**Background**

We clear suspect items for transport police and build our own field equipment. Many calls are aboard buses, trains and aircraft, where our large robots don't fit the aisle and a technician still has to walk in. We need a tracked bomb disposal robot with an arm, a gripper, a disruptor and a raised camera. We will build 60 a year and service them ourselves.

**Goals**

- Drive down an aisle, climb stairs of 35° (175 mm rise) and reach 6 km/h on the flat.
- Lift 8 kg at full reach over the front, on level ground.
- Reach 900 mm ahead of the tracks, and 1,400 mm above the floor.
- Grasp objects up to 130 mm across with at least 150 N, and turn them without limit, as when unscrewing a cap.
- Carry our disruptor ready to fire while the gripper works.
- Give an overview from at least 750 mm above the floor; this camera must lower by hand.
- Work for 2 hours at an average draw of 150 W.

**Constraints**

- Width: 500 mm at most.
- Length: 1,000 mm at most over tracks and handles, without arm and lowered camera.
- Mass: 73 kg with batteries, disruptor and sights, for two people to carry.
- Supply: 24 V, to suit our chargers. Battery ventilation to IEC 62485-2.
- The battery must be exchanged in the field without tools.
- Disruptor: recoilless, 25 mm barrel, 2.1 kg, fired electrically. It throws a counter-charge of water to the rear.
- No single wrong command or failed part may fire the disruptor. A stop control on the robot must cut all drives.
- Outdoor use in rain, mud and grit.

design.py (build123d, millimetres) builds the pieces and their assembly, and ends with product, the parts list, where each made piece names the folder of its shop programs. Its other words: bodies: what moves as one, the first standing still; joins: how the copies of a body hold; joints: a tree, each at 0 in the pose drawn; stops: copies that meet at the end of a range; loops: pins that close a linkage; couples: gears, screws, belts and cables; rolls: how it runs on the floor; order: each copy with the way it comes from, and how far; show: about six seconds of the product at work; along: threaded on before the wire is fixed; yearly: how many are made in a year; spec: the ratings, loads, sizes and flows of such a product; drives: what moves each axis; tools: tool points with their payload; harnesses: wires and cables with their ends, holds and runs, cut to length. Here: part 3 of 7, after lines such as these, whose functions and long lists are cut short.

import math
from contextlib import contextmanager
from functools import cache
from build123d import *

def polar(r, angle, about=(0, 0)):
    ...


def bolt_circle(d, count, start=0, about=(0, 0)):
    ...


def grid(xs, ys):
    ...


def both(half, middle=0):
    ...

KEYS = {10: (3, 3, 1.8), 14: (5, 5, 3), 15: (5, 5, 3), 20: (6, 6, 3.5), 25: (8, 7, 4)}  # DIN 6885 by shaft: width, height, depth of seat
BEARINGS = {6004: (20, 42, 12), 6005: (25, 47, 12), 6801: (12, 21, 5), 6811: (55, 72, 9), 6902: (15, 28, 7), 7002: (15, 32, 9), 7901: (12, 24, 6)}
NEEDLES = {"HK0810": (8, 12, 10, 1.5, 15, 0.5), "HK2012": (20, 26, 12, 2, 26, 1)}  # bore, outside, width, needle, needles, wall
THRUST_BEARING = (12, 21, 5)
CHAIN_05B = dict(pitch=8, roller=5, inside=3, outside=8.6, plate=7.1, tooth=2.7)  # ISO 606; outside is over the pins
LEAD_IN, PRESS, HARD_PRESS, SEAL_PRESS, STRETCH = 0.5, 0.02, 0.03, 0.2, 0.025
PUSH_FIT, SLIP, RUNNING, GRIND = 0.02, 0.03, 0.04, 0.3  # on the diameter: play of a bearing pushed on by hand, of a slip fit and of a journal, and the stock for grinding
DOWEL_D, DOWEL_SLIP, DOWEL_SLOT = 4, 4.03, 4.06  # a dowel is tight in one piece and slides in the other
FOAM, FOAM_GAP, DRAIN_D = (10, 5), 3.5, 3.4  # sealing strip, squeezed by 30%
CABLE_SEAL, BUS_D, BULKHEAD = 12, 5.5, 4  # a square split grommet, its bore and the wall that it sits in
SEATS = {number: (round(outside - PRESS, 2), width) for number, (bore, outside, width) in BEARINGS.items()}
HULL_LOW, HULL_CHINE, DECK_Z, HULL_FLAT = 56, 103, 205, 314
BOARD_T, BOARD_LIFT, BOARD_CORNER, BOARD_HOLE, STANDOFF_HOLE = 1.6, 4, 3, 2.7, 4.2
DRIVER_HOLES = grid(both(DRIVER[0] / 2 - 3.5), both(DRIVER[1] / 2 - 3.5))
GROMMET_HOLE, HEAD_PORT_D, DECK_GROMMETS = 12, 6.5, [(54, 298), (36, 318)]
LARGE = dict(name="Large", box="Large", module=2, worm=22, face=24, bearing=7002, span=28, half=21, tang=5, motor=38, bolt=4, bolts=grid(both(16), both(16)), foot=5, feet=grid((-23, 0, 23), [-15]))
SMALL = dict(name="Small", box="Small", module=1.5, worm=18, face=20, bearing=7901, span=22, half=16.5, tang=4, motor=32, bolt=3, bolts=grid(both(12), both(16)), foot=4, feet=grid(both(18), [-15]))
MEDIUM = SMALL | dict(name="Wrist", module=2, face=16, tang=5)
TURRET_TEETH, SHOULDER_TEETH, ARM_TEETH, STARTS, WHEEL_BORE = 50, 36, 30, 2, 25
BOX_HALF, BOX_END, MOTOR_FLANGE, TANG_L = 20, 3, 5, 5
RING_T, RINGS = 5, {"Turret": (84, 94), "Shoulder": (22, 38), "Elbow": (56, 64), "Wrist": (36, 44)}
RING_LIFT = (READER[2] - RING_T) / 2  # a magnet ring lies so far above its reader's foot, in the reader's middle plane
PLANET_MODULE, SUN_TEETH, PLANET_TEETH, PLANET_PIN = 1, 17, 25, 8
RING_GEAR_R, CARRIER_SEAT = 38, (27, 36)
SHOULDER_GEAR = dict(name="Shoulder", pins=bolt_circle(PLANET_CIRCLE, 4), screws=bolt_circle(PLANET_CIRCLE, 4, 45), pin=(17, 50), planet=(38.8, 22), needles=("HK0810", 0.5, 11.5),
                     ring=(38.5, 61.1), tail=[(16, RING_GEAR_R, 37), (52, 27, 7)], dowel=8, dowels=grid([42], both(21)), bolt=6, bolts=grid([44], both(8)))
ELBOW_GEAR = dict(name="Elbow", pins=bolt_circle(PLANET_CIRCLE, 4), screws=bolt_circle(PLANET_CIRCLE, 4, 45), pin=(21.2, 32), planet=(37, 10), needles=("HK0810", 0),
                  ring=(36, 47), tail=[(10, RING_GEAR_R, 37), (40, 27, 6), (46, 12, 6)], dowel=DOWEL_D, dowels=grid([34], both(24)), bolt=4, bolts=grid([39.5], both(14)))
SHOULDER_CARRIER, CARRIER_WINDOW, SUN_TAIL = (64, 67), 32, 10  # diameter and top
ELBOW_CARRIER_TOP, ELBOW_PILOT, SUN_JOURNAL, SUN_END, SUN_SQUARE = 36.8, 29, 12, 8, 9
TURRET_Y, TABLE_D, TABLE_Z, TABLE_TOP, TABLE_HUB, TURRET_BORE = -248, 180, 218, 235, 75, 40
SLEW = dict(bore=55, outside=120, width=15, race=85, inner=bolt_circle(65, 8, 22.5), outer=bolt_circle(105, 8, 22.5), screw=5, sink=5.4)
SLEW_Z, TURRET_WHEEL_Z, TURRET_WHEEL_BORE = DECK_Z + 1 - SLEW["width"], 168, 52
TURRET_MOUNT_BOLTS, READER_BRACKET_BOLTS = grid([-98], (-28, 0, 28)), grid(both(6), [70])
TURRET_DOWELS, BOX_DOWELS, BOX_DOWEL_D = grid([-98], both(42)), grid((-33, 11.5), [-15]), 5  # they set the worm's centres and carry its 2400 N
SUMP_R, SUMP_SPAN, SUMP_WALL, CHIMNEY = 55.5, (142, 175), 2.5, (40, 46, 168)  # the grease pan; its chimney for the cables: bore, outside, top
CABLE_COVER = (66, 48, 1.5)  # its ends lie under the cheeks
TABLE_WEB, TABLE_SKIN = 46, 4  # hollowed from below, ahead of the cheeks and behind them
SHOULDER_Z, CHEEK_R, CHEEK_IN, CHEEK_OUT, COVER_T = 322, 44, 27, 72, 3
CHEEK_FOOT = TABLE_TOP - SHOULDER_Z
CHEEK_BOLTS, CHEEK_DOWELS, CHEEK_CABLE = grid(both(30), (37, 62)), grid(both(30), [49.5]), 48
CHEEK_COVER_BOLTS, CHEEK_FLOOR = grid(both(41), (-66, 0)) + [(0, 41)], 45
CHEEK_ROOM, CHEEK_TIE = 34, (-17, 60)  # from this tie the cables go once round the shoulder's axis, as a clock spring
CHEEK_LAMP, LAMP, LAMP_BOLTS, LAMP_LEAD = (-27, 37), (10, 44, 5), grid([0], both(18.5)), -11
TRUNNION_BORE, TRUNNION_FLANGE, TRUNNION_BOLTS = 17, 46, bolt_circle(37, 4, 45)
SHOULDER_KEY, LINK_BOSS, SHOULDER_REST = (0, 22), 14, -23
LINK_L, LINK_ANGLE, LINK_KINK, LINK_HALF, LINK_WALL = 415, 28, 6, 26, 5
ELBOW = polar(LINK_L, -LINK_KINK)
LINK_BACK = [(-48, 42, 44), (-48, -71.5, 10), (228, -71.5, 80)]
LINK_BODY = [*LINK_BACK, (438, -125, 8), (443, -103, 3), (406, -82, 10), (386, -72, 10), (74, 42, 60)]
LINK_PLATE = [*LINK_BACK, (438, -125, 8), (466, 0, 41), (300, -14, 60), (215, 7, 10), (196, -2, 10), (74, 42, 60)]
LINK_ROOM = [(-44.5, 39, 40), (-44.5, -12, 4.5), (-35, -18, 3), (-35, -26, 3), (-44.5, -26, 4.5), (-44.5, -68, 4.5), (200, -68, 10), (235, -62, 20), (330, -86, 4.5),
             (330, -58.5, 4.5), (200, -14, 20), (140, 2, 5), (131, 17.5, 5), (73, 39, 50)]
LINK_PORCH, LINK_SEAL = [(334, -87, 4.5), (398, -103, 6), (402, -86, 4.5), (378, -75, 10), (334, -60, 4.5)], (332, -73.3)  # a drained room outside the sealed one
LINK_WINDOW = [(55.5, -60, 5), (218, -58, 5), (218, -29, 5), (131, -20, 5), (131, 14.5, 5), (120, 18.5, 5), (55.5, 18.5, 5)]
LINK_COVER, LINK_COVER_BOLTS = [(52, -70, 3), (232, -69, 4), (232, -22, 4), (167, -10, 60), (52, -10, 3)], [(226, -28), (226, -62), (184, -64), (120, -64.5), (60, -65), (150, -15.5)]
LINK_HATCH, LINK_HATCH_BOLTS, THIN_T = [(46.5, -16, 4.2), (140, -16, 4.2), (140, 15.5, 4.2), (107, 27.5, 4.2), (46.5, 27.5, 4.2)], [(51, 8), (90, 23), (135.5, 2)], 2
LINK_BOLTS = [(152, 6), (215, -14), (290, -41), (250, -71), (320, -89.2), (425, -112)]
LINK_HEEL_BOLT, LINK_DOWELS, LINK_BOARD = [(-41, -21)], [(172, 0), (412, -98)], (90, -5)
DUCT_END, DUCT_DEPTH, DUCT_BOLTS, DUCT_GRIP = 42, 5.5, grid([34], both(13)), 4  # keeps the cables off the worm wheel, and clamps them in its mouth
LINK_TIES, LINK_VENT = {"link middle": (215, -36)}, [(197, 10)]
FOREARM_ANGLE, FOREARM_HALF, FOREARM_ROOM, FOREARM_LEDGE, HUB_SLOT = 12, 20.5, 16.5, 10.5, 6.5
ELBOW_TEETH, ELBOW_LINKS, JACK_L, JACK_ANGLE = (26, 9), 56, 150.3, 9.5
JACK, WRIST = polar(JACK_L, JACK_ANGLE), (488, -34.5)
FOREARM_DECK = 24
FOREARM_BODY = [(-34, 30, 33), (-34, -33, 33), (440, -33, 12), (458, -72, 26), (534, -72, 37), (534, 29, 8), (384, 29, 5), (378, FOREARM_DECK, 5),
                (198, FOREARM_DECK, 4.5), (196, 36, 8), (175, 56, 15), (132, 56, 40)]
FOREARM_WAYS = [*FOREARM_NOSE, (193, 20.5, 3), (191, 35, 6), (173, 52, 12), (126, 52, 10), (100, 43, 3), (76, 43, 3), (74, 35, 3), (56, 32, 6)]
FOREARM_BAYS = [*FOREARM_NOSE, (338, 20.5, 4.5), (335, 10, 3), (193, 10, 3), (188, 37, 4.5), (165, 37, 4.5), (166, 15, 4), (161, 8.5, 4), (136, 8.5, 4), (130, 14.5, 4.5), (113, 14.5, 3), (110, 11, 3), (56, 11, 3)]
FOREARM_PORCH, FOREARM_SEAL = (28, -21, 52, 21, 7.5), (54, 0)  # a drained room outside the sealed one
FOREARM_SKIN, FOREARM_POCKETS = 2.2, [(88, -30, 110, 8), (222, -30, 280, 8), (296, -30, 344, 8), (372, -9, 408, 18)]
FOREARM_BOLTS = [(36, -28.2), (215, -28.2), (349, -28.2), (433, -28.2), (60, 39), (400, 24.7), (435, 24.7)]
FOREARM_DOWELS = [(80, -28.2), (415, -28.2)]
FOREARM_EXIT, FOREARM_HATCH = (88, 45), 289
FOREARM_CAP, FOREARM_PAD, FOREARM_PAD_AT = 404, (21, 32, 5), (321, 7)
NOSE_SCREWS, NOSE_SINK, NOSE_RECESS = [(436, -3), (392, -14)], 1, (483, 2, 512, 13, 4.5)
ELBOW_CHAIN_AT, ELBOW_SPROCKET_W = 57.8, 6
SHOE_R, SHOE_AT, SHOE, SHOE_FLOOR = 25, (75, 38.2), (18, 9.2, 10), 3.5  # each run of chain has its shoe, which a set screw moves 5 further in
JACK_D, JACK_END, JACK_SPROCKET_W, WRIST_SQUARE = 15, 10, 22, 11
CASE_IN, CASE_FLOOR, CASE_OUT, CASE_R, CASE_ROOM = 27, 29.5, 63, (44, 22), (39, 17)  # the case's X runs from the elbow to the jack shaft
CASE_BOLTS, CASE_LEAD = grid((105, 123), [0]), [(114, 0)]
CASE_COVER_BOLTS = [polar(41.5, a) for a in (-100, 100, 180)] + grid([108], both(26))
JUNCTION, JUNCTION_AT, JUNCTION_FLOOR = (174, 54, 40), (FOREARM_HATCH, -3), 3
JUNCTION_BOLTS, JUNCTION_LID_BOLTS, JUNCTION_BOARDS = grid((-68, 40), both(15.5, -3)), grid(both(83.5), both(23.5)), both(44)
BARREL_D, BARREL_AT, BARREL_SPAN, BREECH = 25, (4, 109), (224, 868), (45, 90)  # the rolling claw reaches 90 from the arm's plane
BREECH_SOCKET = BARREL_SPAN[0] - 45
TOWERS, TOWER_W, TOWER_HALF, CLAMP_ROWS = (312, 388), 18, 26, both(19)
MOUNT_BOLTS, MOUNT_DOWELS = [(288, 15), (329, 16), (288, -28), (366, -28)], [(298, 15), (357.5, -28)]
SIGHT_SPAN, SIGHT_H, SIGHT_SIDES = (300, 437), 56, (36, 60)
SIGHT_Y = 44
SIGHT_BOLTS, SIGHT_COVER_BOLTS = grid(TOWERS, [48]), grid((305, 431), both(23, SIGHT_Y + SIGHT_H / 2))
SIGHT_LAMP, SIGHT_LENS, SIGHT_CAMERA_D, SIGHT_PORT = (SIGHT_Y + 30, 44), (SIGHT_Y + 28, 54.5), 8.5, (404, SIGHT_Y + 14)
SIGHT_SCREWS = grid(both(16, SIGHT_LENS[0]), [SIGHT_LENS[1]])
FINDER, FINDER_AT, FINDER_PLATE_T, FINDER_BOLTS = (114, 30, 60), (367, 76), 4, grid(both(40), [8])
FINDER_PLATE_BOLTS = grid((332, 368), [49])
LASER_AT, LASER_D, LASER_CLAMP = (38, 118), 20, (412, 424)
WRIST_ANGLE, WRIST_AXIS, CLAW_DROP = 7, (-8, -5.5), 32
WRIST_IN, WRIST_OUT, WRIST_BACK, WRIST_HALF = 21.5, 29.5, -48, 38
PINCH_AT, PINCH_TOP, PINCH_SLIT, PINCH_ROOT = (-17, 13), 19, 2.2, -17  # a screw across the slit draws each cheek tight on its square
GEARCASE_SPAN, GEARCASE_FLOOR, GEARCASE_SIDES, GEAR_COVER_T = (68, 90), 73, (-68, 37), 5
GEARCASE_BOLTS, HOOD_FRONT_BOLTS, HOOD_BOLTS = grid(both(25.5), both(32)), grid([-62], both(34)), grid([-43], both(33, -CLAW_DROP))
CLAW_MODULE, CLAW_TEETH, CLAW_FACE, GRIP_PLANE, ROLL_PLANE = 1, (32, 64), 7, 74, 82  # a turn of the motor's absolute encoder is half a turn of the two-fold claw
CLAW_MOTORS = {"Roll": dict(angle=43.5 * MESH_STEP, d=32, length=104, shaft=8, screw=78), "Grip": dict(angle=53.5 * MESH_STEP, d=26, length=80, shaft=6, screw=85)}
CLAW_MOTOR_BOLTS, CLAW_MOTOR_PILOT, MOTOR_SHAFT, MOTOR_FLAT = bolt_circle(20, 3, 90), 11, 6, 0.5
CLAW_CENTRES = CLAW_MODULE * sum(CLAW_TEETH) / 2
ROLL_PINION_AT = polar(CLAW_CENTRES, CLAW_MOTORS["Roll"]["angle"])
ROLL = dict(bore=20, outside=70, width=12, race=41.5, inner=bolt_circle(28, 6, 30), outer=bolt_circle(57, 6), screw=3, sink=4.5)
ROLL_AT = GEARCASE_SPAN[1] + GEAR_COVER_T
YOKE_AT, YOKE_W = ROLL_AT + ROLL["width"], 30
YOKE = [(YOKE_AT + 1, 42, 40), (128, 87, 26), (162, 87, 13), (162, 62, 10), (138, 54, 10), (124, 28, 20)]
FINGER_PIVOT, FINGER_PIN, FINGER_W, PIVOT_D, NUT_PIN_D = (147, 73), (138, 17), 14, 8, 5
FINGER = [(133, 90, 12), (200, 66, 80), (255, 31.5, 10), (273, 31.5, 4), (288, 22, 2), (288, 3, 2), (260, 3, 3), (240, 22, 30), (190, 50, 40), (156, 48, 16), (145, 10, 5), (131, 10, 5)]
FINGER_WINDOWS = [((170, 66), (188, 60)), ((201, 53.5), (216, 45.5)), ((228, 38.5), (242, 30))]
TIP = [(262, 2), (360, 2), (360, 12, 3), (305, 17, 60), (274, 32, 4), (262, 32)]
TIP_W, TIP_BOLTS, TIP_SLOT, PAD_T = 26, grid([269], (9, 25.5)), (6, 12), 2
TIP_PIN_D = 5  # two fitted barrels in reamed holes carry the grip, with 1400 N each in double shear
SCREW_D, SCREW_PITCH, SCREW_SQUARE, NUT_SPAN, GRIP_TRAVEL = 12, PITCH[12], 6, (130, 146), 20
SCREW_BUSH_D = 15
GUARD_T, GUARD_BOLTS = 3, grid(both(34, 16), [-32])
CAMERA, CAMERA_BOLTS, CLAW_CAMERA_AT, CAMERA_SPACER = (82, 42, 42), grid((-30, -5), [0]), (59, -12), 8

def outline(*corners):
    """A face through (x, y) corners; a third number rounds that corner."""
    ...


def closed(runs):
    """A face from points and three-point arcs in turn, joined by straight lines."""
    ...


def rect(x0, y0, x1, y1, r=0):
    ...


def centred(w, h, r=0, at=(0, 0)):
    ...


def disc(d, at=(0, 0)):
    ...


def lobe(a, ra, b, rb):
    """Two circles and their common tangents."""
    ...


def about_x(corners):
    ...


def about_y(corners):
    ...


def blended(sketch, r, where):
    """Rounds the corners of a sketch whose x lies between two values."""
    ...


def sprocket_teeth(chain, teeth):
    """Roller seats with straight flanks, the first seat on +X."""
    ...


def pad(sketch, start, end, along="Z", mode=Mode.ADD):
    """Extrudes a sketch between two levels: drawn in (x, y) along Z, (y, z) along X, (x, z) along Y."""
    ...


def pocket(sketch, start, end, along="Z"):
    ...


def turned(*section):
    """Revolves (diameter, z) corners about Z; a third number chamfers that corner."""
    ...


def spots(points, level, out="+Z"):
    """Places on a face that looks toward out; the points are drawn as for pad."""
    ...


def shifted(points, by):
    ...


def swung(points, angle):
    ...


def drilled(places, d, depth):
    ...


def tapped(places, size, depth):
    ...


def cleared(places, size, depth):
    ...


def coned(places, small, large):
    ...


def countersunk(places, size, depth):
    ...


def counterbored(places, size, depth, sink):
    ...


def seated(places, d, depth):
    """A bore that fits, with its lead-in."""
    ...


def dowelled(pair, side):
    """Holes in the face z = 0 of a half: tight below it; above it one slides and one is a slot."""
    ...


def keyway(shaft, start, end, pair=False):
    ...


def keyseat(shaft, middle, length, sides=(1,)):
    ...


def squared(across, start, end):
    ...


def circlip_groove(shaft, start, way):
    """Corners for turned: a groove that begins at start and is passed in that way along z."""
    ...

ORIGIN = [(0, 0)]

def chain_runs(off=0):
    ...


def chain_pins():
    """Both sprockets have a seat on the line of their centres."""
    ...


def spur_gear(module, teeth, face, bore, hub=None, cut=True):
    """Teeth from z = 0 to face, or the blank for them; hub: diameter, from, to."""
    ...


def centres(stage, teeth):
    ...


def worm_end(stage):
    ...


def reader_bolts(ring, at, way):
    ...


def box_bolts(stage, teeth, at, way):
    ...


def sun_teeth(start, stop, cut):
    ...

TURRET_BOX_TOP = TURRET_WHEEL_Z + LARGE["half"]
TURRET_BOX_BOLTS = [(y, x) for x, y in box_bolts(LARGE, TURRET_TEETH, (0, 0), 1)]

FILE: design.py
TURRET_BOX_DOWELS = [(y - centres(LARGE, TURRET_TEETH), x) for x, y in BOX_DOWELS]
TURRET_READER_Z = TURRET_WHEEL_Z + LARGE["face"] / 2 + 1


@cache
def make_turret_drive_mount():
    high = DECK_Z - TURRET_BOX_TOP
    with BuildPart() as mount:
        pad(outline(*about_x([(-108, 52, 8), (-86, 52, 8), (-64, 38, 5)])), 0, high)
        counterbored(spots(TURRET_BOX_BOLTS, high), LARGE["foot"], high, 7)
        cleared(spots(TURRET_MOUNT_BOLTS, high), 5, high)
        drilled(spots(TURRET_DOWELS, high), 8 + PRESS, high)
        drilled(spots(TURRET_BOX_DOWELS, high), BOX_DOWEL_D + PRESS, high)
    return mount.part


@cache
def make_grease_pan():
    """Shuts the turret's worm wheel and the underside of its box off from the boards; z is the height above the floor."""
    (low, top), (bore, outside, lip), seat = SUMP_SPAN, CHIMNEY, TURRET_WHEEL_Z - LARGE["half"]
    (back, face), end = both(BOX_HALF, -centres(LARGE, TURRET_TEETH)), worm_end(LARGE) + BOX_END
    with BuildPart() as pan:
        pad(blended(disc(2 * (SUMP_R + SUMP_WALL)) + rect(back, -end, 0, end, 3), 6.5, both(5, face)), low, top)
        pocket(rect(back - 1, -2 * end, face + 0.2, 2 * end), seat, top)
        pocket(disc(2 * SUMP_R), low + SUMP_WALL, top)
        pad(disc(outside), low, lip)
        pocket(disc(bore), low, lip)
        coned(spots(ORIGIN, low, "-Z"), bore, bore + 3)
        cleared(spots(TURRET_BOX_BOLTS, seat), LARGE["foot"], seat - low)
    return pan.part


@cache
def make_reader_bracket():
    """Hangs from the deck; the reader stands on z = 0."""
    high = DECK_Z - TURRET_READER_Z
    with BuildPart() as bracket:
        pad(rect(-11, 53, 11, 76, 2), -4, high)
        pocket(rect(-12, 50, 12, 63), 0, high)
        tapped(spots([(y, x) for x, y in reader_bolts("Turret", (0, 0), 1)], 0), 2.5, 4)
        cleared(spots(READER_BRACKET_BOLTS, high), 4, high + 4)
    return bracket.part


def under_cheeks(points):
    return [(side * out, along) for side in (-1, 1) for along, out in points]


@cache
def make_turntable(cut=True):
    """Its top is z = 0; a channel under the cheeks leads the cables from the bore."""
    under, hub = TABLE_Z - TABLE_TOP, SLEW_Z + SLEW["width"] - TABLE_TOP
    with BuildPart() as table:
        turned((TURRET_BORE, 0), (TABLE_D, 0, 1.5), (TABLE_D, under, LEAD_IN), (TABLE_HUB, under), (TABLE_HUB, hub, 1), (SLEW["bore"] - 0.04, hub),
               (SLEW["bore"] - 0.04, hub - 4, LEAD_IN), (TURRET_BORE, hub - 4, 1))
        if cut:
            pocket(lobe((-CHEEK_CABLE, 0), 9, (CHEEK_CABLE, 0), 9), under + 3, 0)
            pocket(centred(CABLE_COVER[0] + 0.6, CABLE_COVER[1] + 0.6, 7.3), -CABLE_COVER[2], 0)
            hollow = blended(disc(TABLE_D - 2 * TABLE_SKIN) & rect(-TABLE_D, TABLE_WEB, TABLE_D, TABLE_D), 8, both(TABLE_D))
            pocket(hollow + Rot(0, 0, 180) * hollow, under, -TABLE_SKIN)
            tapped(spots(SLEW["inner"], hub, "-Z"), 5, 13)
            counterbored(spots(under_cheeks(CHEEK_BOLTS), under, "-Z"), 6, -under, 7)
            drilled(spots(under_cheeks(CHEEK_DOWELS), 0), DOWEL_D, 7)
    return table.part


@cache
def make_cable_cover():
    with BuildPart() as cover:
        pad(centred(*CABLE_COVER[:2], 7), 0, CABLE_COVER[2])
    return cover.part


def cheek_outline():
    return outline(*about_y([(CHEEK_R, CHEEK_FOOT), (CHEEK_R, CHEEK_R, CHEEK_R)]))


def cheek(front, room, floor):
    """Origin on the shoulder's axis, Z outward; front names the face that looks forward."""
    face = int(front[0] + "1") * CHEEK_R
    pad(cheek_outline(), CHEEK_IN, CHEEK_OUT)
    pocket(outline(*about_y([(room, CHEEK_FOOT + 16, 8), (room, room, room)])), floor, CHEEK_OUT)
    tapped(spots(CHEEK_BOLTS, CHEEK_FOOT, "-Y"), 6, 13.5)
    drilled(spots(CHEEK_DOWELS, CHEEK_FOOT, "-Y"), DOWEL_SLIP, 8)
    drilled(spots([(0, CHEEK_CABLE)], CHEEK_FOOT, "-Y"), 18, 16)
    tapped(spots(CHEEK_COVER_BOLTS, CHEEK_OUT), 2.5, 7)
    tapped(spots([(CHEEK_LAMP[0] + y, CHEEK_LAMP[1]) for x, y in LAMP_BOLTS], face, front), 3, 5)
    drilled(spots([(CHEEK_LAMP[0] + LAMP_LEAD, CHEEK_LAMP[1])], face, front), 4.5, 11)


@cache
def make_left_cheek():
    with BuildPart() as part:
        cheek("-X", CHEEK_ROOM, CHEEK_FLOOR)
        pocket(rect(-CHEEK_ROOM, CHEEK_FOOT + 16, CHEEK_ROOM, -29, 8), CHEEK_IN + 5, CHEEK_OUT)
        tapped(spots(swung(reader_bolts("Shoulder", (0, 0), 1), 90), CHEEK_FLOOR), 2.5, 6.5)
        seated(spots(ORIGIN, CHEEK_IN, "-Z"), SEATS[6005][0], 16)
        drilled(spots(ORIGIN, CHEEK_IN, "-Z"), 40, 20)
    return part.part


@cache
def make_right_cheek():
    """Houses the shoulder's planetary stage, in grease."""
    floor, lead = SHOULDER_GEAR["ring"][0], CHEEK_LAMP[0] + LAMP_LEAD
    with BuildPart() as part:
        cheek("+X", RING_GEAR_R + 0.05, floor)
        pocket(rect(RING_GEAR_R - 9, lead - 8, RING_GEAR_R + 0.05, lead + 7, 4.2), CHEEK_IN + 6, floor)
        seated(spots(ORIGIN, CHEEK_IN, "-Z"), *SEATS[6811])
        pocket(disc(BEARINGS[6811][1] - 2), CHEEK_IN, floor)
        drilled(spots(swung(SHOULDER_GEAR["dowels"], -90), floor), SHOULDER_GEAR["dowel"] - HARD_PRESS, floor - CHEEK_IN)
        tapped(spots(swung(SHOULDER_GEAR["bolts"], -90), floor), SHOULDER_GEAR["bolt"], floor - CHEEK_IN)
    return part.part


@cache
def make_cheek_cover():
    with BuildPart() as cover:
        pad(cheek_outline() - rect(-50, CHEEK_FOOT - 1, 50, CHEEK_FOOT + 0.5), 0, COVER_T)
        cleared(spots(CHEEK_COVER_BOLTS, COVER_T), 2.5, COVER_T)
    return cover.part


@cache
def make_lamp_bar():
    with BuildPart() as lamp:
        pad(centred(*LAMP[:2], 3), 0, LAMP[2])
        with Locations(*spots(grid([0], range(-12, 13, 6)), LAMP[2])):
            Cone(2.6, 1.6, 2, align=(Align.CENTER, Align.CENTER, Align.MIN))
        cleared(spots(LAMP_BOLTS, LAMP[2]), 3, LAMP[2])
    return lamp.part


SHOULDER_HUB, SHOULDER_CLIP = LARGE["face"] / 2 + 0.5, SHOULDER_CARRIER[1] + 1.1


@cache
def make_shoulder_shaft(cut=True, keyed=True):
    """Carries the worm wheel under its head, on two keys, and ends in the sun gear."""
    stock, (start, face), seat = GRIND * (not cut), SHOULDER_GEAR["planet"], WHEEL_BORE + PRESS / 2
    journal, tail, groove = NEEDLES["HK2012"][0] + stock, SUN_TAIL + stock, circlip_groove(SUN_TAIL + stock, SHOULDER_CLIP, 1)
    with BuildPart() as shaft:
        turned((0, -SHOULDER_HUB - 1.5), (31, -SHOULDER_HUB - 1.5, LEAD_IN), (31, -SHOULDER_HUB), (seat, -SHOULDER_HUB), (seat, SHOULDER_HUB - 0.2, LEAD_IN), (journal, SHOULDER_HUB - 0.2),
               (journal, LINK_HALF, LEAD_IN + stock / 2), (14, LINK_HALF), (14, start + face), (tail, start + face), *groove, (tail, SHOULDER_CLIP + 3, LEAD_IN), (0, SHOULDER_CLIP + 3))
        sun_teeth(start, start + face, cut)
        if keyed:
            keyseat(WHEEL_BORE, *SHOULDER_KEY, sides=(-1, 1))
    return shaft.part


@cache
def make_trunnion():
    """The link's hollow left journal, with the magnet ring's seat on its end; its flange bears on z = 0."""
    seat, step = RINGS["Shoulder"][0] - SLIP, CHEEK_FLOOR + RING_LIFT - LINK_HALF
    with BuildPart() as trunnion:
        turned((TRUNNION_BORE, -3, 1), (24.96, -3, LEAD_IN), (24.96, 0), (TRUNNION_FLANGE, 0), (TRUNNION_FLANGE, 4.5), (31, 4.5), (31, 5), (25 + PRESS / 2, 5), (25 + PRESS / 2, step, LEAD_IN),
               (seat, step), (seat, step + RING_T, LEAD_IN), (TRUNNION_BORE, step + RING_T, 1))
        tapped(spots(TRUNNION_BOLTS, 4.5), 3, 4.5)
    return trunnion.part


def make_cable_duct():
    """Screwed inside the left link half, on z = 0; the cables bend in it from the trunnion's bore toward the driver board."""
    with BuildPart() as duct:
        pad(rect(-18, -18, DUCT_END, 18, 6), -DUCT_DEPTH - 1, 0)
        pocket(lobe((0, 0), 13, (26, 0), 7), -DUCT_DEPTH, 0)
        pocket(rect(0, -DUCT_GRIP / 2, DUCT_END, DUCT_GRIP / 2), -DUCT_GRIP, 0)
        countersunk(spots(DUCT_BOLTS, -DUCT_DEPTH - 1, "-Z"), 3, DUCT_DEPTH + 1)
    return duct.part


# ======== Lower link
LINK_BOX_BOLTS = box_bolts(LARGE, SHOULDER_TEETH, (0, 0), 1)


def link_half(side):
    """The halves meet on z = 0; side is 1 for the left and -1 for the right."""
    face, floor, out = side * LINK_HALF, side * (LINK_HALF - LINK_WALL), "+Z" if side > 0 else "-Z"
    pad(outline(*LINK_PLATE), floor, face)
    pad(outline(*LINK_BODY), 0, face)
    pocket(outline(*LINK_ROOM) + outline(*LINK_PORCH), 0, floor)
    pocket(centred(2 * BULKHEAD, CABLE_SEAL, at=LINK_SEAL), 0, side * CABLE_SEAL / 2)
    pocket(lobe((388, -88), 9, (398, -66), 9), 0, side * 8)  # the cables' way to the elbow
    seated(spots([ELBOW], face, out), ELBOW_PILOT, LINK_WALL)
    tapped(spots(shifted(swung(ELBOW_GEAR["screws"], ELBOW_CLOCK), ELBOW), face, out), 5, LINK_WALL)
    drilled(spots(shifted(swung(ELBOW_GEAR["pins"], ELBOW_CLOCK), ELBOW), face, out), PLANET_PIN + SLIP, LINK_WALL)
    countersunk(spots(LINK_BOX_BOLTS, face, out), LARGE["foot"], LINK_WALL)
    dowelled(LINK_DOWELS, side)


@cache
def make_left_link_half():
    with BuildPart() as half:
        link_half(1)
        seated(spots(ORIGIN, LINK_HALF), 25, LINK_WALL)
        countersunk(spots(TRUNNION_BOLTS, LINK_HALF - LINK_WALL, "-Z"), 3, LINK_WALL)
        cleared(spots(LINK_BOLTS, LINK_HALF), 4, LINK_HALF)
        countersunk(spots(LINK_HEEL_BOLT, LINK_HALF), 3, LINK_HALF)
        pocket(outline(*LINK_WINDOW), LINK_HALF - LINK_WALL, LINK_HALF)
        pocket(offset(outline(*LINK_HATCH), 0.3, mode=Mode.PRIVATE), LINK_HALF - THIN_T, LINK_HALF)
        tapped(spots(LINK_COVER_BOLTS + LINK_HATCH_BOLTS, LINK_HALF), 3, LINK_WALL + 3)
        tapped(spots(DUCT_BOLTS, LINK_HALF), 3, LINK_WALL)
        tapped(spots(LINK_VENT, LINK_BACK[1][1], "-Y"), 6, 4)
    return half.part


@cache
def make_link_cover():
    """Over the shoulder's motor. With it and the hatch off, the worm is greased and the driver board changed on the robot."""
    with BuildPart() as cover:
        pad(outline(*LINK_COVER), 0, THIN_T)
        cleared(spots(LINK_COVER_BOLTS, THIN_T), 3, THIN_T)
    return cover.part


@cache
def make_link_hatch():
    """Lies flush in the link, over its driver board"""
    with BuildPart() as hatch:
        pad(outline(*LINK_HATCH), 0, THIN_T)
        countersunk(spots(LINK_HATCH_BOLTS, THIN_T), 3, THIN_T)
    return hatch.part

@cache
def make_right_link_half():
    with BuildPart() as half:
        link_half(-1)
        pad(disc(60), -LINK_HALF, -LINK_BOSS)
        seated(spots(ORIGIN, -LINK_BOSS), NEEDLES["HK2012"][1] - HARD_PRESS, LINK_HALF - LINK_BOSS)
        drilled(spots(SHOULDER_GEAR["pins"], -LINK_BOSS), PLANET_PIN + SLIP, LINK_HALF - LINK_BOSS)
        counterbored(spots(SHOULDER_GEAR["screws"], -LINK_BOSS), 6, LINK_HALF - LINK_BOSS, 6.5)
        tapped(spots(LINK_BOLTS, 0), 4, 12)
        tapped(spots(LINK_HEEL_BOLT, 0), 3, 7)
        drilled(spots([(-35, -10)], LINK_BACK[1][1], "-Y"), DRAIN_D, 4)  # drain
        drilled(spots(shifted(DRIVER_HOLES, LINK_BOARD), LINK_WALL - LINK_HALF), STANDOFF_HOLE, 3)
        drilled(spots([(340, -12)], -102, "-Y"), DRAIN_D, 15)  # the porch's drain
    return half.part


# ======== Elbow and forearm
ELBOW_CLOCK = 180 + FOREARM_ANGLE - LINK_ANGLE - LINK_KINK - JACK_ANGLE
SPROCKET_TOP = ELBOW_CHAIN_AT + CHAIN_05B["tooth"] / 2
JACK_SHOULDER = SPROCKET_TOP - JACK_SPROCKET_W
FOREARM_BOX_BOLTS = box_bolts(SMALL, ARM_TEETH, JACK, 1) + box_bolts(MEDIUM, ARM_TEETH, WRIST, -1)


@cache
def make_elbow_sun_gear(cut=True, square=True):
    """Runs in the carrier and its plate; the chain turns it by the square."""
    stock, (start, face), shoulder = GRIND * (not cut), ELBOW_GEAR["planet"], SPROCKET_TOP - ELBOW_SPROCKET_W
    with BuildPart() as sun:
        turned((0, start - 13), (SUN_END + stock, start - 13, LEAD_IN), (SUN_END + stock, start), (SUN_JOURNAL + stock, start), (SUN_JOURNAL + stock, SPROCKET_TOP - 0.1),
               (SUN_END, SPROCKET_TOP - 0.1), *circlip_groove(SUN_END, SPROCKET_TOP, 1), (SUN_END, SPROCKET_TOP + 3, LEAD_IN), (0, SPROCKET_TOP + 3))
        sun_teeth(start, start + face + 0.3, cut)
        if square:
            squared(SUN_SQUARE - 0.06, shoulder, SPROCKET_TOP)
    return sun.part


@cache
def make_elbow_sprocket(cut=True, square=True):
    """Its outer face is z = 0."""
    with BuildPart() as sprocket:
        pad(sprocket_teeth(CHAIN_05B, ELBOW_TEETH[0]) if cut else disc(71), -CHAIN_05B["tooth"], 0)
        pad(disc(24), -ELBOW_SPROCKET_W, 0)
        pocket(centred(SUN_SQUARE, SUN_SQUARE) if cut and square else disc(SUN_SQUARE - 0.1), -ELBOW_SPROCKET_W, 0)
        if cut:
            drilled(spots(bolt_circle(40, 6), 0), 14, CHAIN_05B["tooth"])
    return sprocket.part


@cache
def make_jack_sprocket(cut=True):
    with BuildPart() as sprocket:
        pad(sprocket_teeth(CHAIN_05B, ELBOW_TEETH[1]) if cut else disc(28), 0, CHAIN_05B["tooth"])
        pad(disc(15.5), 0, JACK_SPROCKET_W)
        pocket(disc(JACK_END + 0.02), 0, JACK_SPROCKET_W)
        if cut:
            keyway(JACK_END, 0, JACK_SPROCKET_W)
    return sprocket.part


@cache
def make_elbow_chain():
    """The link plates and pin heads of each side are drawn as one band"""
    edge = lambda off: closed(chain_runs(off) + [[(x, -y) for x, y in run[::-1]] for run in chain_runs(off)[::-1]])
    with BuildPart() as loop:
        for side in (-1, 1):
            pad(edge(CHAIN_05B["plate"] / 2) - edge(-CHAIN_05B["plate"] / 2), side * CHAIN_05B["inside"] / 2, side * CHAIN_05B["outside"] / 2)
        with Locations(*chain_pins()):
            Cylinder(CHAIN_05B["roller"] / 2, CHAIN_05B["inside"])
    return loop.part


@cache
def make_chain_shoe():
    """Its crown is on the origin; it rides on the tip of its set screw."""
    long, high, wide = SHOE
    with BuildPart() as shoe:
        pad(disc(2 * SHOE_R, (0, SHOE_R)) & rect(-long / 2, -1, long / 2, high), *both(wide / 2))
        drilled(spots(ORIGIN, high, "+Y"), 5.1, high - SHOE_FLOOR)
    return shoe.part


@cache
def make_jack_shaft():
    clip = JACK_SHOULDER + JACK_SPROCKET_W
    with BuildPart() as shaft:
        turned(*about_x([(JACK_D + PRESS / 2, JACK_SHOULDER, LEAD_IN), (JACK_END, JACK_SHOULDER), *circlip_groove(JACK_END, clip, 1), (JACK_END, clip + 3, LEAD_IN), (0, clip + 3)]))
        keyseat(JACK_D, 0, SMALL["face"])
        for middle in both(clip - JACK_SPROCKET_W / 2):
            keyseat(JACK_END, middle, JACK_SPROCKET_W - 2)
    return shaft.part


@cache
def make_chain_case():
    """Origin on the elbow, X toward the jack shaft, Z outward. It holds the ring gear, and runs on the carrier in a sealed bearing."""
    jack, shelf = (JACK_L, 0), CARRIER_SEAT[1]
    room = blended(lobe((0, 0), CASE_ROOM[0], jack, CASE_ROOM[1]) - [disc(16, (SHOE_AT[0], y)) for y in both(31)], 7.5, both(20, SHOE_AT[0]))
    with BuildPart() as case:
        pad(lobe((0, 0), CASE_R[0], jack, CASE_R[1]), CASE_IN, CASE_OUT)
        pad(lobe(CASE_BOLTS[0], 8, jack, 16), FOREARM_HALF, CASE_IN)
        pocket(room, shelf, CASE_OUT)
        pocket(blended(room & rect(47, -50, 200, 50), 7.5, (46, 48)), CASE_FLOOR, shelf)
        drilled(spots(ORIGIN, shelf), *SEATS[6811])
        drilled(spots(ORIGIN, shelf), BEARINGS[6811][1] + 0.2, 2 * LEAD_IN)  # starts the bearing square
        pocket(disc(JACK_D + 2, jack), 0, shelf)
        cleared(spots(CASE_BOLTS, CASE_FLOOR), 5, CASE_FLOOR)
        drilled(spots(CASE_LEAD, CASE_FLOOR), 4.5, CASE_FLOOR)
        drilled(spots(ELBOW_GEAR["dowels"], shelf), DOWEL_D, 7)
        tapped(spots(ELBOW_GEAR["bolts"], shelf), ELBOW_GEAR["bolt"], shelf - CASE_IN)
        tapped(spots([(SHOE_AT[0], ELBOW_CHAIN_AT)], 35, "+Y") + spots([(SHOE_AT[0], ELBOW_CHAIN_AT)], -35, "-Y"), 5, 13)
        tapped(spots(CASE_COVER_BOLTS, CASE_OUT), 2.5, 8)
    return case.part


@cache
def make_chain_cover():
    with BuildPart() as cover:
        pad(lobe((0, 0), CASE_R[0], (JACK_L, 0), CASE_R[1]), 0, THIN_T)
        cleared(spots(CASE_COVER_BOLTS, THIN_T), 2.5, THIN_T)
    return cover.part


def forearm_half(side):
    """The halves meet on z = 0; side is 1 for the right and -1 for the left."""
    face, ledge, (out, inward) = side * FOREARM_HALF, side * FOREARM_LEDGE, ("+Z", "-Z")[::side]
    pad(outline(*FOREARM_BODY), 0, face)
    pocket(outline(*FOREARM_WAYS), 0, ledge)
    pocket(outline(*FOREARM_BAYS) + disc(45, JACK) - [disc(32, at) for at in (JACK, WRIST)], 0, side * FOREARM_ROOM)
    pocket(outline(*about_x([(-45, 50), (14, 50), (18, 22, 12), (45, 20)])), 0, side * HUB_SLOT)  # the cables swing in this slot
    for corners in FOREARM_POCKETS:
        pocket(rect(*corners, 7.5), 0, face - side * FOREARM_SKIN)
    pocket(rect(*FOREARM_PORCH) + rect(FOREARM_HATCH - 7, 15, FOREARM_HATCH + 7, 60), 0, ledge)
    pocket(centred(2 * BULKHEAD, CABLE_SEAL, at=FOREARM_SEAL) + centred(CABLE_SEAL, 2 * BULKHEAD, at=FOREARM_EXIT), 0, side * CABLE_SEAL / 2)
    pocket(rect(FOREARM_EXIT[0] - 30, FOREARM_EXIT[1] + BULKHEAD / 2, FOREARM_EXIT[0] + 11, 60, 3), 0, side * 8.5)
    seated(spots(ORIGIN, face, out), *SEATS[6005])
    drilled(spots(ORIGIN, face, out), 38, BEARINGS[6005][2] + 0.5)
    seated(spots([JACK, WRIST], ledge, inward), *SEATS[6902])
    drilled(spots([JACK, WRIST], face, out), 21, FOREARM_HALF)
    tapped(spots(swung(CASE_BOLTS, JACK_ANGLE), face, out), 5, FOREARM_HALF - FOREARM_LEDGE)
    tapped(spots([(JUNCTION_AT[0] + x, side * 15.5) for x, y in JUNCTION_BOLTS if y > 0], FOREARM_DECK, "+Y"), 3, 7)
    countersunk(spots(FOREARM_BOX_BOLTS, face, out), SMALL["foot"], FOREARM_HALF - FOREARM_ROOM)
    dowelled(FOREARM_DOWELS, side)


@cache
def make_left_forearm_half():
    with BuildPart() as half:
        forearm_half(-1)
        countersunk(spots(FOREARM_BOLTS, -FOREARM_HALF, "-Z"), 3, FOREARM_HALF)
        tapped(spots(NOSE_SCREWS, -FOREARM_HALF, "-Z"), 3, FOREARM_HALF - FOREARM_ROOM)
        seated(spots(NOSE_SCREWS, -FOREARM_HALF, "-Z"), 6.5, NOSE_SINK)  # the wrist cheek swings over the heads
        drilled(spots([(WRIST[0] + 8, -6)], FOREARM_BODY[3][1], "-Y"), DRAIN_D, 4)  # drain
        drilled(spots([(44, -5)], FOREARM_BODY[1][1], "-Y"), DRAIN_D, 13)  # the porch's drain
        drilled(spots(swung(CASE_LEAD, JACK_ANGLE), -FOREARM_LEDGE), 4.5, FOREARM_HALF)
        tapped(spots(reader_bolts("Wrist", WRIST, -1), -FOREARM_ROOM), 2.5, FOREARM_HALF)
    return half.part


@cache
def make_right_forearm_half():
    with BuildPart() as half:
        forearm_half(1)
        tapped(spots(FOREARM_BOLTS, 0, "-Z"), 3, 11)
        pocket(rect(*NOSE_RECESS), FOREARM_BODY[5][1] - 1, FOREARM_BODY[5][1], "Y")
        tapped(spots([p for p in MOUNT_BOLTS if p[1] > 0], FOREARM_HALF), 5, FOREARM_HALF - FOREARM_LEDGE)
        tapped(spots([p for p in MOUNT_BOLTS if p[1] < 0], FOREARM_HALF), 5, 11)
        drilled(spots(MOUNT_DOWELS, FOREARM_HALF), DOWEL_D, 7)
    return half.part


@cache
def make_forearm_cap():
    with BuildPart() as cap:
        turned((0, 0), (27, 0), (27, 3), (22, 6), (15, 6), (13, 9), (0, 9))
    return cap.part


@cache
def make_forearm_pad():
    with BuildPart() as rubber:
        pad(centred(*FOREARM_PAD[:2], 2), 0, FOREARM_PAD[2])
    return rubber.part


JUNCTION_PORTS = spots([(-9, 31)], -JUNCTION[0] / 2, "-X") + spots([(-8, 31), (46, 17)], -JUNCTION[1] / 2, "-Y") + spots([(-9, 31)], JUNCTION[0] / 2, "+X")
SPARE_PORT = spots([(9, 29)], JUNCTION[0] / 2, "+X")
JUNCTION_SCREWS = spots(grid(both(21), [20]), JUNCTION[0] / 2, "+X")


@cache
def make_junction_box():
    """Lies on the forearm and holds two joint drivers; -Y is its right side."""
    long, wide, high = JUNCTION
    with BuildPart() as box:
        pad(centred(long, wide, 3), 0, high)
        pocket(centred(long - 8, wide - 6, 6.5), JUNCTION_FLOOR, high)
        pocket(centred(14, 2 * FOREARM_LEDGE, 6.5, (0, JUNCTION_AT[1])), 0, high)
        cleared(spots(JUNCTION_BOLTS, JUNCTION_FLOOR), 3, JUNCTION_FLOOR)
        drilled(spots([p for x in JUNCTION_BOARDS for p in shifted(DRIVER_HOLES, (x, 0))], JUNCTION_FLOOR), STANDOFF_HOLE, JUNCTION_FLOOR)
        tapped(spots(JUNCTION_LID_BOLTS, high), 2.5, 8)
        drilled(JUNCTION_PORTS + SPARE_PORT, GROMMET_HOLE, 4)
        tapped(JUNCTION_SCREWS, 3, 8)
        for x in (14, 40, 66):
            pocket(centred(20, 18, 3, (x, 22)), wide / 2 - 1, wide / 2, "Y")
    return box.part


@cache
def make_junction_lid():
    with BuildPart() as lid:
        pad(centred(*JUNCTION[:2], 3), 0, 2)
        cleared(spots(JUNCTION_LID_BOLTS, 2), 2.5, 2)
    return lid.part


# ======== Tool mount and sights
MOUNT_FACE = FOREARM_HALF + 8


@cache
def make_tool_mount():
    """A foot, dowelled to the forearm, and two towers with the barrel's seats."""
    y, z = BARREL_AT
    tower = outline((y - TOWER_HALF, MOUNT_FACE), (SIGHT_Y, MOUNT_FACE), (SIGHT_Y, SIGHT_SIDES[1], 4), (y + TOWER_HALF, 78, 12), (y + TOWER_HALF, z - 0.5), (y - TOWER_HALF, z - 0.5))
    with BuildPart() as mount:
        pad(rect(280, -33, TOWERS[1] + TOWER_W / 2, FOREARM_DECK - 1) - rect(326, -21, 374, 9, 10.5), FOREARM_HALF, MOUNT_FACE)
        for x in TOWERS:
            pad(tower - disc(BARREL_D, BARREL_AT) - rect(-15, 35, 28, 61, 9.5) - rect(-15, 66, 23, 89, 9.5), *both(TOWER_W / 2, x), "X")
        cleared(spots(MOUNT_BOLTS, MOUNT_FACE), 5, 8)
        drilled(spots(MOUNT_DOWELS, MOUNT_FACE), DOWEL_SLIP, 8)
        tapped(spots(shifted(grid(TOWERS, CLAMP_ROWS), (0, y)), z - 0.5), 5, 12)
        tapped(spots(SIGHT_BOLTS, SIGHT_Y, "+Y"), 4, 11)
    return mount.part


@cache
def make_clamp_cap():
    """Origin on the barrel's axis; 1 mm of gap lets its screws squeeze the barrel."""
    with BuildPart() as cap:
        pad(outline(*about_y([(TOWER_HALF, 0.5), (TOWER_HALF, 19, 2)])) - disc(BARREL_D), *both(TOWER_W / 2), "X")
        counterbored(spots(grid([0], CLAMP_ROWS), 19), 5, 19, 9)
    return cap.part


@cache
def make_disruptor():
    """A bought tool, drawn from outside only. It is recoilless: a counter charge of water leaves the nozzle behind the breech"""
    (back, muzzle), (d, long) = BARREL_SPAN, BREECH
    with BuildPart() as tool:
        turned((0, back - long + 30), (18, back - long + 30), (32, back - long), (d, back - long, 4), (d, back, 6), (BARREL_D, back), (BARREL_D, muzzle, 1), (18, muzzle), (18, muzzle - 30), (0, muzzle - 30))
        pad(disc(12, (0, BREECH_SOCKET)), 0, d / 2 + 5, "Y")
    return tool.part


@cache
def make_muzzle_cap():
    with BuildPart() as cap:
        turned((0, 0), (BARREL_D * (1 - STRETCH), 0), (BARREL_D * (1 - STRETCH), -36), (BARREL_D + 4, -36), (BARREL_D + 4, 3, 1.5), (0, 3))
    return cap.part


@cache
def make_sight_housing():
    (back, front), (left, right) = SIGHT_SPAN, SIGHT_SIDES
    with BuildPart() as housing:
        pad(rect(back, SIGHT_Y, front, SIGHT_Y + SIGHT_H, 2), left, right)
        for x0, x1 in ((TOWERS[0] + 7, TOWERS[1] - 7), (TOWERS[1] + 7, front - 9)):
            pocket(rect(x0, SIGHT_Y + 4, x1, SIGHT_Y + SIGHT_H - 4, 6.5), left + 3, right)
        counterbored(spots(SIGHT_BOLTS, SIGHT_Y + SIGHT_H, "+Y"), 4, SIGHT_H, 29)
        tapped(spots(FINDER_PLATE_BOLTS, SIGHT_Y + SIGHT_H, "+Y"), 3, 4)
        tapped(spots(SIGHT_COVER_BOLTS, right), 2.5, 8)
        tapped(spots([(SIGHT_LAMP[0] + y, SIGHT_LAMP[1]) for x, y in LAMP_BOLTS], front, "+X"), 3, 5)
        drilled(spots([(SIGHT_LAMP[0] + LAMP_LEAD, SIGHT_LAMP[1])], front, "+X"), 4.5, 9)
        drilled(spots([SIGHT_LENS], front, "+X"), SIGHT_CAMERA_D, 9)
        tapped(spots(SIGHT_SCREWS, front, "+X"), 3, 6.5)
        drilled(spots([SIGHT_PORT], left, "-Z"), GROMMET_HOLE, 3)
    return housing.part


@cache
def make_sight_cover():
    with BuildPart() as cover:
        pad(rect(SIGHT_SPAN[0], SIGHT_Y + 0.5, SIGHT_SPAN[1], SIGHT_Y + SIGHT_H - 0.5, 2), 0, 2)
        cleared(spots(SIGHT_COVER_BOLTS, 2), 2.5, 2)
    return cover.part


@cache
def make_sight_camera():
    with BuildPart() as camera:
        turned((0, -16), (SIGHT_CAMERA_D - 0.1, -16), (SIGHT_CAMERA_D - 0.1, 0), (10, 0), (10, 4), (6, 4), (6, 3), (0, 3))
    return camera.part


@cache
def make_finder_plate():
    """Drawn in (forward, to the right); z = 0 is its top."""
    with BuildPart() as plate:
        pad(rect(FINDER_AT[0] - FINDER[0] / 2, SIGHT_SIDES[0], FINDER_AT[0] + FINDER[0] / 2, FINDER_AT[1] + FINDER[2] / 2, 4), 0, FINDER_PLATE_T)
        countersunk(spots(FINDER_PLATE_BOLTS, 0, "-Z"), 3, FINDER_PLATE_T)
        cleared(spots(shifted(FINDER_BOLTS, FINDER_AT), FINDER_PLATE_T), 4, FINDER_PLATE_T)
    return plate.part


@cache
def make_range_finder():
    long, high, wide = FINDER
    with BuildPart() as finder:
        pad(rect(0, -wide / 2, high, wide / 2, 4), *both(long / 2), "X")
        pocket(centred(long - 14, wide - 14, 3), high - 0.6, high, "Y")
        pocket(centred(long + 2, wide + 2) - centred(long - 1.2, wide - 1.2), high - 5.6, high - 5, "Y")  # the seam of its lid
        pad(disc(8, (-36, 0)) - outline(*bolt_circle(3, 6, about=(-36, 0))), high - 0.6, high + 1, "Y")
        pad(centred(14, 20, 2, (high / 2, 0)), long / 2, long / 2 + 1, "X")
        for at in grid((4, 22), both(wide / 2 - 3.5)):
            pad(disc(4, at) - outline(*bolt_circle(1.8, 6, about=at)), long / 2, long / 2 + 1.2, "X")
        tapped(spots(FINDER_BOLTS, 0, "-Y"), 4, 10)
    return finder.part


@cache
def make_finder_lens():
    with BuildPart() as lens:
        turned((0, 0), (12, 0), (12, 5), (16, 5), (16, 20, 1), (8, 20), (8, 18), (0, 18))
    return lens.part


@cache
def make_laser_clamp():
    """Two eyes, for barrel and laser, each with a set screw."""
    with BuildPart() as clamp:
        pad(outline((BARREL_AT[0] - 19, BARREL_AT[1] - 20, 12), (LASER_AT[0] + 17, LASER_AT[1] - 12, 8), (LASER_AT[0] + 17, LASER_AT[1] + 16, 10), (BARREL_AT[0] - 19, BARREL_AT[1] + 15, 12)), *LASER_CLAMP, "X")
        pocket(disc(BARREL_D + 0.1, BARREL_AT) + disc(LASER_D + 0.1, LASER_AT), *LASER_CLAMP, "X")
        tapped(LASER_SET_SCREWS, 4, 9)
    return clamp.part


LASER_SET_SCREWS = spots([(sum(LASER_CLAMP) / 2, BARREL_AT[1])], BARREL_AT[0] - 19, "-Y") + spots([(sum(LASER_CLAMP) / 2, LASER_AT[1])], LASER_AT[0] + 17, "+Y")


@cache
def make_laser_sight():
    with BuildPart() as laser:
        turned((0, -8), (LASER_D, -8, 1), (LASER_D, 52), (22, 54), (22, 72), (17, 74), (17, 86), (22, 88), (22, 114, 1), (7, 114), (7, 111), (0, 111))
    return laser.part


# ======== Wrist and claw
@cache
def make_wrist_shaft(cut=True):
    """Two keyseats run through the wheel's seat and its head."""
    face, journal, seat = MEDIUM["face"] / 2, JACK_D + PRESS / 2, WHEEL_BORE + PRESS / 2
    with BuildPart() as shaft:
        turned(*about_x([(0, WRIST_OUT), (journal, WRIST_OUT, LEAD_IN)]))
        turned((0, -face), (seat, -face, LEAD_IN), (seat, face), (30, face), (30, FOREARM_LEDGE - 0.5), (16.9, FOREARM_LEDGE - 0.5), (16.9, FOREARM_LEDGE), (0, FOREARM_LEDGE))
        for side in (-1, 1) * cut:
            pocket(centred(KEYS[WHEEL_BORE][0] - PRESS, 2 * FOREARM_LEDGE), side * (WHEEL_BORE / 2 - KEYS[WHEEL_BORE][2]), side * WHEEL_BORE, "X")
            squared(WRIST_SQUARE - SLIP, side * WRIST_IN, side * WRIST_OUT)
    return shaft.part


@cache
def make_ring_carrier():
    """A cup, pressed on the wrist's shaft: it keeps the worm wheel on, and holds the magnet ring round the bearing's boss."""
    face, seat, end = -MEDIUM["face"] / 2, RINGS["Wrist"][0] - SLIP, RING_LIFT - FOREARM_ROOM
    with BuildPart() as cup:
        turned((JACK_D - PRESS, face), (seat + 3, face), (seat + 3, end + RING_T), (seat, end + RING_T), (seat, end), (33, end), (33, 0.5 - FOREARM_LEDGE), (JACK_D - PRESS, 0.5 - FOREARM_LEDGE))
    return cup.part


CAMERA_WAY = (30, -58)


@cache
def make_wrist_cheek():
    top, low, thick = WRIST_HALF - CLAW_DROP, -WRIST_HALF - CLAW_DROP, WRIST_OUT - WRIST_IN
    with BuildPart() as plate:
        pad(outline((WRIST_BACK, low, 5), (GEARCASE_SPAN[0], low), (GEARCASE_SPAN[0], top), (32, top, 20), (8, PINCH_TOP, 18), (PINCH_AT[0], PINCH_TOP, 2), (PINCH_AT[0], top, 3.2), (WRIST_BACK, top, 5)), 0, thick)
        pocket(centred(WRIST_SQUARE, WRIST_SQUARE, at=WRIST_AXIS), 0, thick)
        pocket(lobe((WRIST_AXIS[0], PINCH_ROOT), PINCH_SLIT / 2, (WRIST_AXIS[0], PINCH_TOP), PINCH_SLIT / 2), 0, thick)
        tapped(spots([(PINCH_AT[1], thick / 2)], PINCH_AT[0], "-X"), 4, 23)
        cleared(spots([(PINCH_AT[1], thick / 2)], PINCH_AT[0], "-X"), 4, WRIST_AXIS[0] - PINCH_AT[0])
        pocket(outline((-43, -57, 5), (-35, -65, 5), (52, -65, 5), (54, -57, 5), (63, -56, 5), (63, -21, 5), (-43, -21, 5)), 2.5, thick)
        tapped(spots([(y - CLAW_DROP, thick / 2) for x, y in GEARCASE_BOLTS if x > 0], GEARCASE_SPAN[0], "+X"), 4, 11)
        tapped(spots(HOOD_BOLTS, thick), 3, thick)
        countersunk(spots(shifted(CAMERA_BOLTS, CLAW_CAMERA_AT), thick), 4, thick)
        drilled(spots([CAMERA_WAY], thick), 7, thick)
    return plate.part


GEARCASE_PLUGS = spots([(polar(CLAW_CENTRES, motor["angle"])[1], motor["screw"]) for motor in CLAW_MOTORS.values()], GEARCASE_SIDES[0], "-X")


def gearcase_outline():
    return rect(GEARCASE_SIDES[0], -WRIST_HALF, GEARCASE_SIDES[1], WRIST_HALF, 5)


@cache
def make_claw_gear_case():
    """Origin on the claw's line, Z forward, X to the left."""
    back, front = GEARCASE_SPAN
    with BuildPart() as case:
        pad(gearcase_outline(), back, front)
        pocket(disc(CLAW_MODULE * CLAW_TEETH[1] + 5), GEARCASE_FLOOR, front)
        pocket(rect(-56, -18, -20, 16, 5), GEARCASE_FLOOR, front)
        pocket(disc(14), back + 2, front)
        for motor in CLAW_MOTORS.values():
            at = polar(CLAW_CENTRES, motor["angle"])
            pocket(disc(CLAW_MODULE * CLAW_TEETH[0] + 4, at), GEARCASE_FLOOR, front)
            drilled(spots([at], GEARCASE_FLOOR), CLAW_MOTOR_PILOT, GEARCASE_FLOOR - back)
            countersunk(spots(shifted(CLAW_MOTOR_BOLTS, at), GEARCASE_FLOOR), 3, GEARCASE_FLOOR - back)
        tapped(GEARCASE_PLUGS, 5, 6)
        cleared(spots(GEARCASE_BOLTS, front), 4, front - back)
        cleared(spots(HOOD_FRONT_BOLTS, front), 3, front - back)
    return case.part


@cache
def make_claw_gear_cover():
    with BuildPart() as cover:
        pad(gearcase_outline() - disc(46), 0, GEAR_COVER_T)
        tapped(spots(ROLL["outer"], GEAR_COVER_T), 3, GEAR_COVER_T)
        drilled(spots([ROLL_PINION_AT], GEAR_COVER_T), SUN_JOURNAL + 2, GEAR_COVER_T)
        cleared(spots(GEARCASE_BOLTS, GEAR_COVER_T), 4, GEAR_COVER_T)
        cleared(spots(HOOD_FRONT_BOLTS, GEAR_COVER_T), 3, GEAR_COVER_T)
    return cover.part


HOOD_OUT, HOOD_PORT = -GEARCASE_SIDES[0], (-33, -48)


@cache
def make_wrist_hood():
    """Covers the roll and grip motors; open toward the cheek and the gear case."""
    with BuildPart() as hood:
        pad(Pos(0, -CLAW_DROP) * outline(*about_x([(WRIST_BACK, WRIST_HALF, 5), (GEARCASE_SPAN[0], WRIST_HALF)])), WRIST_OUT, HOOD_OUT)
        pocket(Pos(0, -CLAW_DROP) * outline(*about_x([(WRIST_BACK + 3, 24, 7), (-34, 35, 7), (44, 35, 7), (52, 30.5, 7), (90, 30.5)])), WRIST_OUT, HOOD_OUT - 4)
        counterbored(spots(HOOD_BOLTS, HOOD_OUT), 3, HOOD_OUT, 15)
        tapped(spots([(y - CLAW_DROP, -x) for x, y in HOOD_FRONT_BOLTS], GEARCASE_SPAN[0], "+X"), 3, 10)
        tapped(spots(GUARD_BOLTS, HOOD_OUT), 3, 4)
        drilled(spots([HOOD_PORT], HOOD_OUT), GROMMET_HOLE, 4)
    return hood.part


@cache
def make_wrist_guard():
    """The bowed, slotted rubbing strip on the hood."""
    with BuildPart() as guard:
        pad(outline((-30, -30, 4), (-17, -26, 4), (16, -46, 50), (49, -26, 4), (62, -30, 4), (16, -68, 60)), 0, GUARD_T)
        for a, b in (((-8, -38.5), (10, -43.5)), ((22, -43.5), (40, -38.5))):
            pocket(lobe(a, 2.5, b, 2.5), 0, GUARD_T)
        cleared(spots(GUARD_BOLTS, GUARD_T), 3, GUARD_T)
    return guard.part


@cache
def make_claw_motor(which):
    d, length, shaft = (CLAW_MOTORS[which][size] for size in ("d", "length", "shaft"))
    with BuildPart() as motor:
        turned((0, -length), (d - 2, -length, 1), (d - 2, -36), (d, -36), (d, 0, LEAD_IN), (CLAW_MOTOR_PILOT - 0.05, 0), (CLAW_MOTOR_PILOT - 0.05, 2), (shaft + 0.1, 2), (shaft + 0.1, -8), (0, -8))
        tapped(spots(CLAW_MOTOR_BOLTS, 0), 3, 7)
    return motor.part


@cache
def make_flatted_shaft(length, d=MOTOR_SHAFT):
    """A gear motor's output, its flat toward +X."""
    with BuildPart() as shaft:
        turned((0, -8), (d, -8), (d, length, 0.4), (0, length))
        pocket(rect(d / 2 - MOTOR_FLAT, -d, d, d), 4, length)
    return shaft.part


def flatted_bore(d):
    return (disc(d + 0.02) - rect(d / 2 - MOTOR_FLAT + 0.01, -d, d, d)).face()


def claw_pinion(which, cut):
    """The flat in its bore carries the torque; the set screw only keeps it on."""
    d = CLAW_MOTORS[which]["shaft"]
    spur_gear(CLAW_MODULE, CLAW_TEETH[0], CLAW_FACE, d - 2 * MOTOR_FLAT - 0.1, (16, 0, 15), cut)
    if cut:
        pocket(flatted_bore(d), -15, 15)
    tapped(spots([(0, 11)], 8, "+X"), 4, 8)


@cache
def make_claw_pinion(cut=True):
    with BuildPart() as pinion:
        claw_pinion("Grip", cut)
    return pinion.part


@cache
def make_roll_pinion(cut=True):
    """Its journal runs in the gear cover, which takes three quarters of the tooth force off the motor's shaft."""
    with BuildPart() as pinion:
        turned((0, 0), (SUN_JOURNAL, 0), (SUN_JOURNAL, ROLL_PLANE + CLAW_FACE - ROLL_AT, LEAD_IN), (0, ROLL_PLANE + CLAW_FACE - ROLL_AT))
        claw_pinion("Roll", cut)
    return pinion.part


@cache
def make_roll_gear(cut=True):
    """Its hub bears on the roll bearing; its pilot keeps the lead screw's collar in."""
    hub = ROLL_AT - ROLL_PLANE
    with BuildPart() as gear:
        turned((0, 0), (ROLL["bore"] - 0.04, 0), (ROLL["bore"] - 0.04, hub + 7.8, LEAD_IN), (0, hub + 7.8))
        spur_gear(CLAW_MODULE, CLAW_TEETH[1], CLAW_FACE, 10, (36, 0, hub), cut)
        counterbored(spots(ROLL["inner"], 0, "-Z"), 3, hub, 3.3)
        if cut:
            drilled(spots(bolt_circle(47, 12), CLAW_FACE), 9, CLAW_FACE)
    return gear.part


@cache
def make_grip_gear(cut=True):
    with BuildPart() as gear:
        spur_gear(CLAW_MODULE, CLAW_TEETH[1], CLAW_FACE, SCREW_SQUARE - 0.1, cut=cut)
        drilled(spots(bolt_circle(41, 8), CLAW_FACE), 13, CLAW_FACE)
        if cut:
            pocket(centred(SCREW_SQUARE, SCREW_SQUARE), 0, CLAW_FACE)
    return gear.part


SCREW_THREAD = (NUT_SPAN[0] - 2, NUT_SPAN[1] + GRIP_TRAVEL)


@cache
def make_lead_screw(cut=True):
    start, end = SCREW_THREAD
    with BuildPart() as screw:
        turned((0, GRIP_PLANE + 0.2), (7.96, GRIP_PLANE + 0.2, LEAD_IN), (7.96, YOKE_AT - 4), (18, YOKE_AT - 4), (18, YOKE_AT), (SCREW_D, YOKE_AT), (SCREW_D, start - 6),
               (8.4, start - 6), (8.4, start), (SCREW_D, start), (SCREW_D, end, 1.5), (0, end))
        tapped(spots(ORIGIN, end), 4, 9)
        tapped(spots(ORIGIN, GRIP_PLANE + 0.2, "-Z"), 3, 9)
        if cut:
            squared(SCREW_SQUARE - 0.04, GRIP_PLANE, GRIP_PLANE + CLAW_FACE)
    return screw.part


NUT_GREASE_HOLES = spots([(FINGER_PIN[0], 0)], 12) + spots([(FINGER_PIN[0], 0)], -12, "-Z")


@cache
def make_grip_nut():
    back, front = NUT_SPAN
    with BuildPart() as nut:
        pad(rect(back, -24, front, 24, 5), -12, 12)
        for side in (-1, 1):
            pocket(rect(back, side * 9, front, side * 25), *both(FINGER_W / 2 + 0.2))
        tapped(spots(ORIGIN, front, "+X"), SCREW_D, front - back)
        drilled(spots(about_x([FINGER_PIN]), 12), NUT_PIN_D - PRESS, 24)
        tapped(NUT_GREASE_HOLES, 4, 8)
    return nut.part


@cache
def make_claw_yoke():
    with BuildPart() as yoke:
        pad(outline(*about_x(YOKE)), *both(YOKE_W / 2))
        pad(disc(37) & centred(40, YOKE_W), YOKE_AT, YOKE_AT + 1, "X")
        for side in (-1, 1):
            pocket(rect(124, -FINGER_W / 2 - 0.2, 180, FINGER_W / 2 + 0.2, 6.2), side * 20, side * 90, "Y")
        drilled(spots(ORIGIN, YOKE_AT, "-X"), THRUST_BEARING[1] + 0.2, THRUST_BEARING[2])
        drilled(spots(ORIGIN, YOKE_AT + THRUST_BEARING[2], "-X"), SCREW_BUSH_D, 20)
        tapped(spots([(y, z) for z, y in ROLL["inner"]], YOKE_AT, "-X"), 3, 10)
        drilled(spots(about_x([FINGER_PIVOT]), YOKE_W / 2), PIVOT_D - HARD_PRESS, YOKE_W)
        drilled(spots(about_x([(117, 36)]), YOKE_W / 2), 7, YOKE_W)
    return yoke.part


@cache
def make_finger():
    """A bell crank: the nut's pin runs in the slot of its short arm."""
    x, y = FINGER_PIN
    with BuildPart() as finger:
        pad(outline(*FINGER), *both(FINGER_W / 2))
        for a, b in FINGER_WINDOWS:
            pocket(lobe(a, 3.5, b, 3.5), *both(FINGER_W / 2))
        pocket(lobe((x - 0.2, y - 1.2), NUT_PIN_D / 2 + 0.05, (x + 0.2, y + 1.2), NUT_PIN_D / 2 + 0.05), *both(FINGER_W / 2))
        seated(spots([FINGER_PIVOT], FINGER_W / 2), 10, FINGER_W)
        drilled(spots(TIP_BOLTS, FINGER_W / 2), TIP_PIN_D, FINGER_W)
    return finger.part


def tip_slot():
    """The notch in the jaws' ends, for picking up a wire."""
    wide, deep = TIP_SLOT
    return centred(2 * deep, wide, at=(TIP[1][0], 0))


@cache
def make_jaw_tip():
    with BuildPart() as tip:
        pad(outline(*TIP), *both(TIP_W / 2))
        pocket(rect(250, 0, 289, 40), *both(FINGER_W / 2 + 0.1))
        pocket(tip_slot(), 0, 20, "Y")
        drilled(spots(TIP_BOLTS, TIP_W / 2), TIP_PIN_D, TIP_W)
    return tip.part
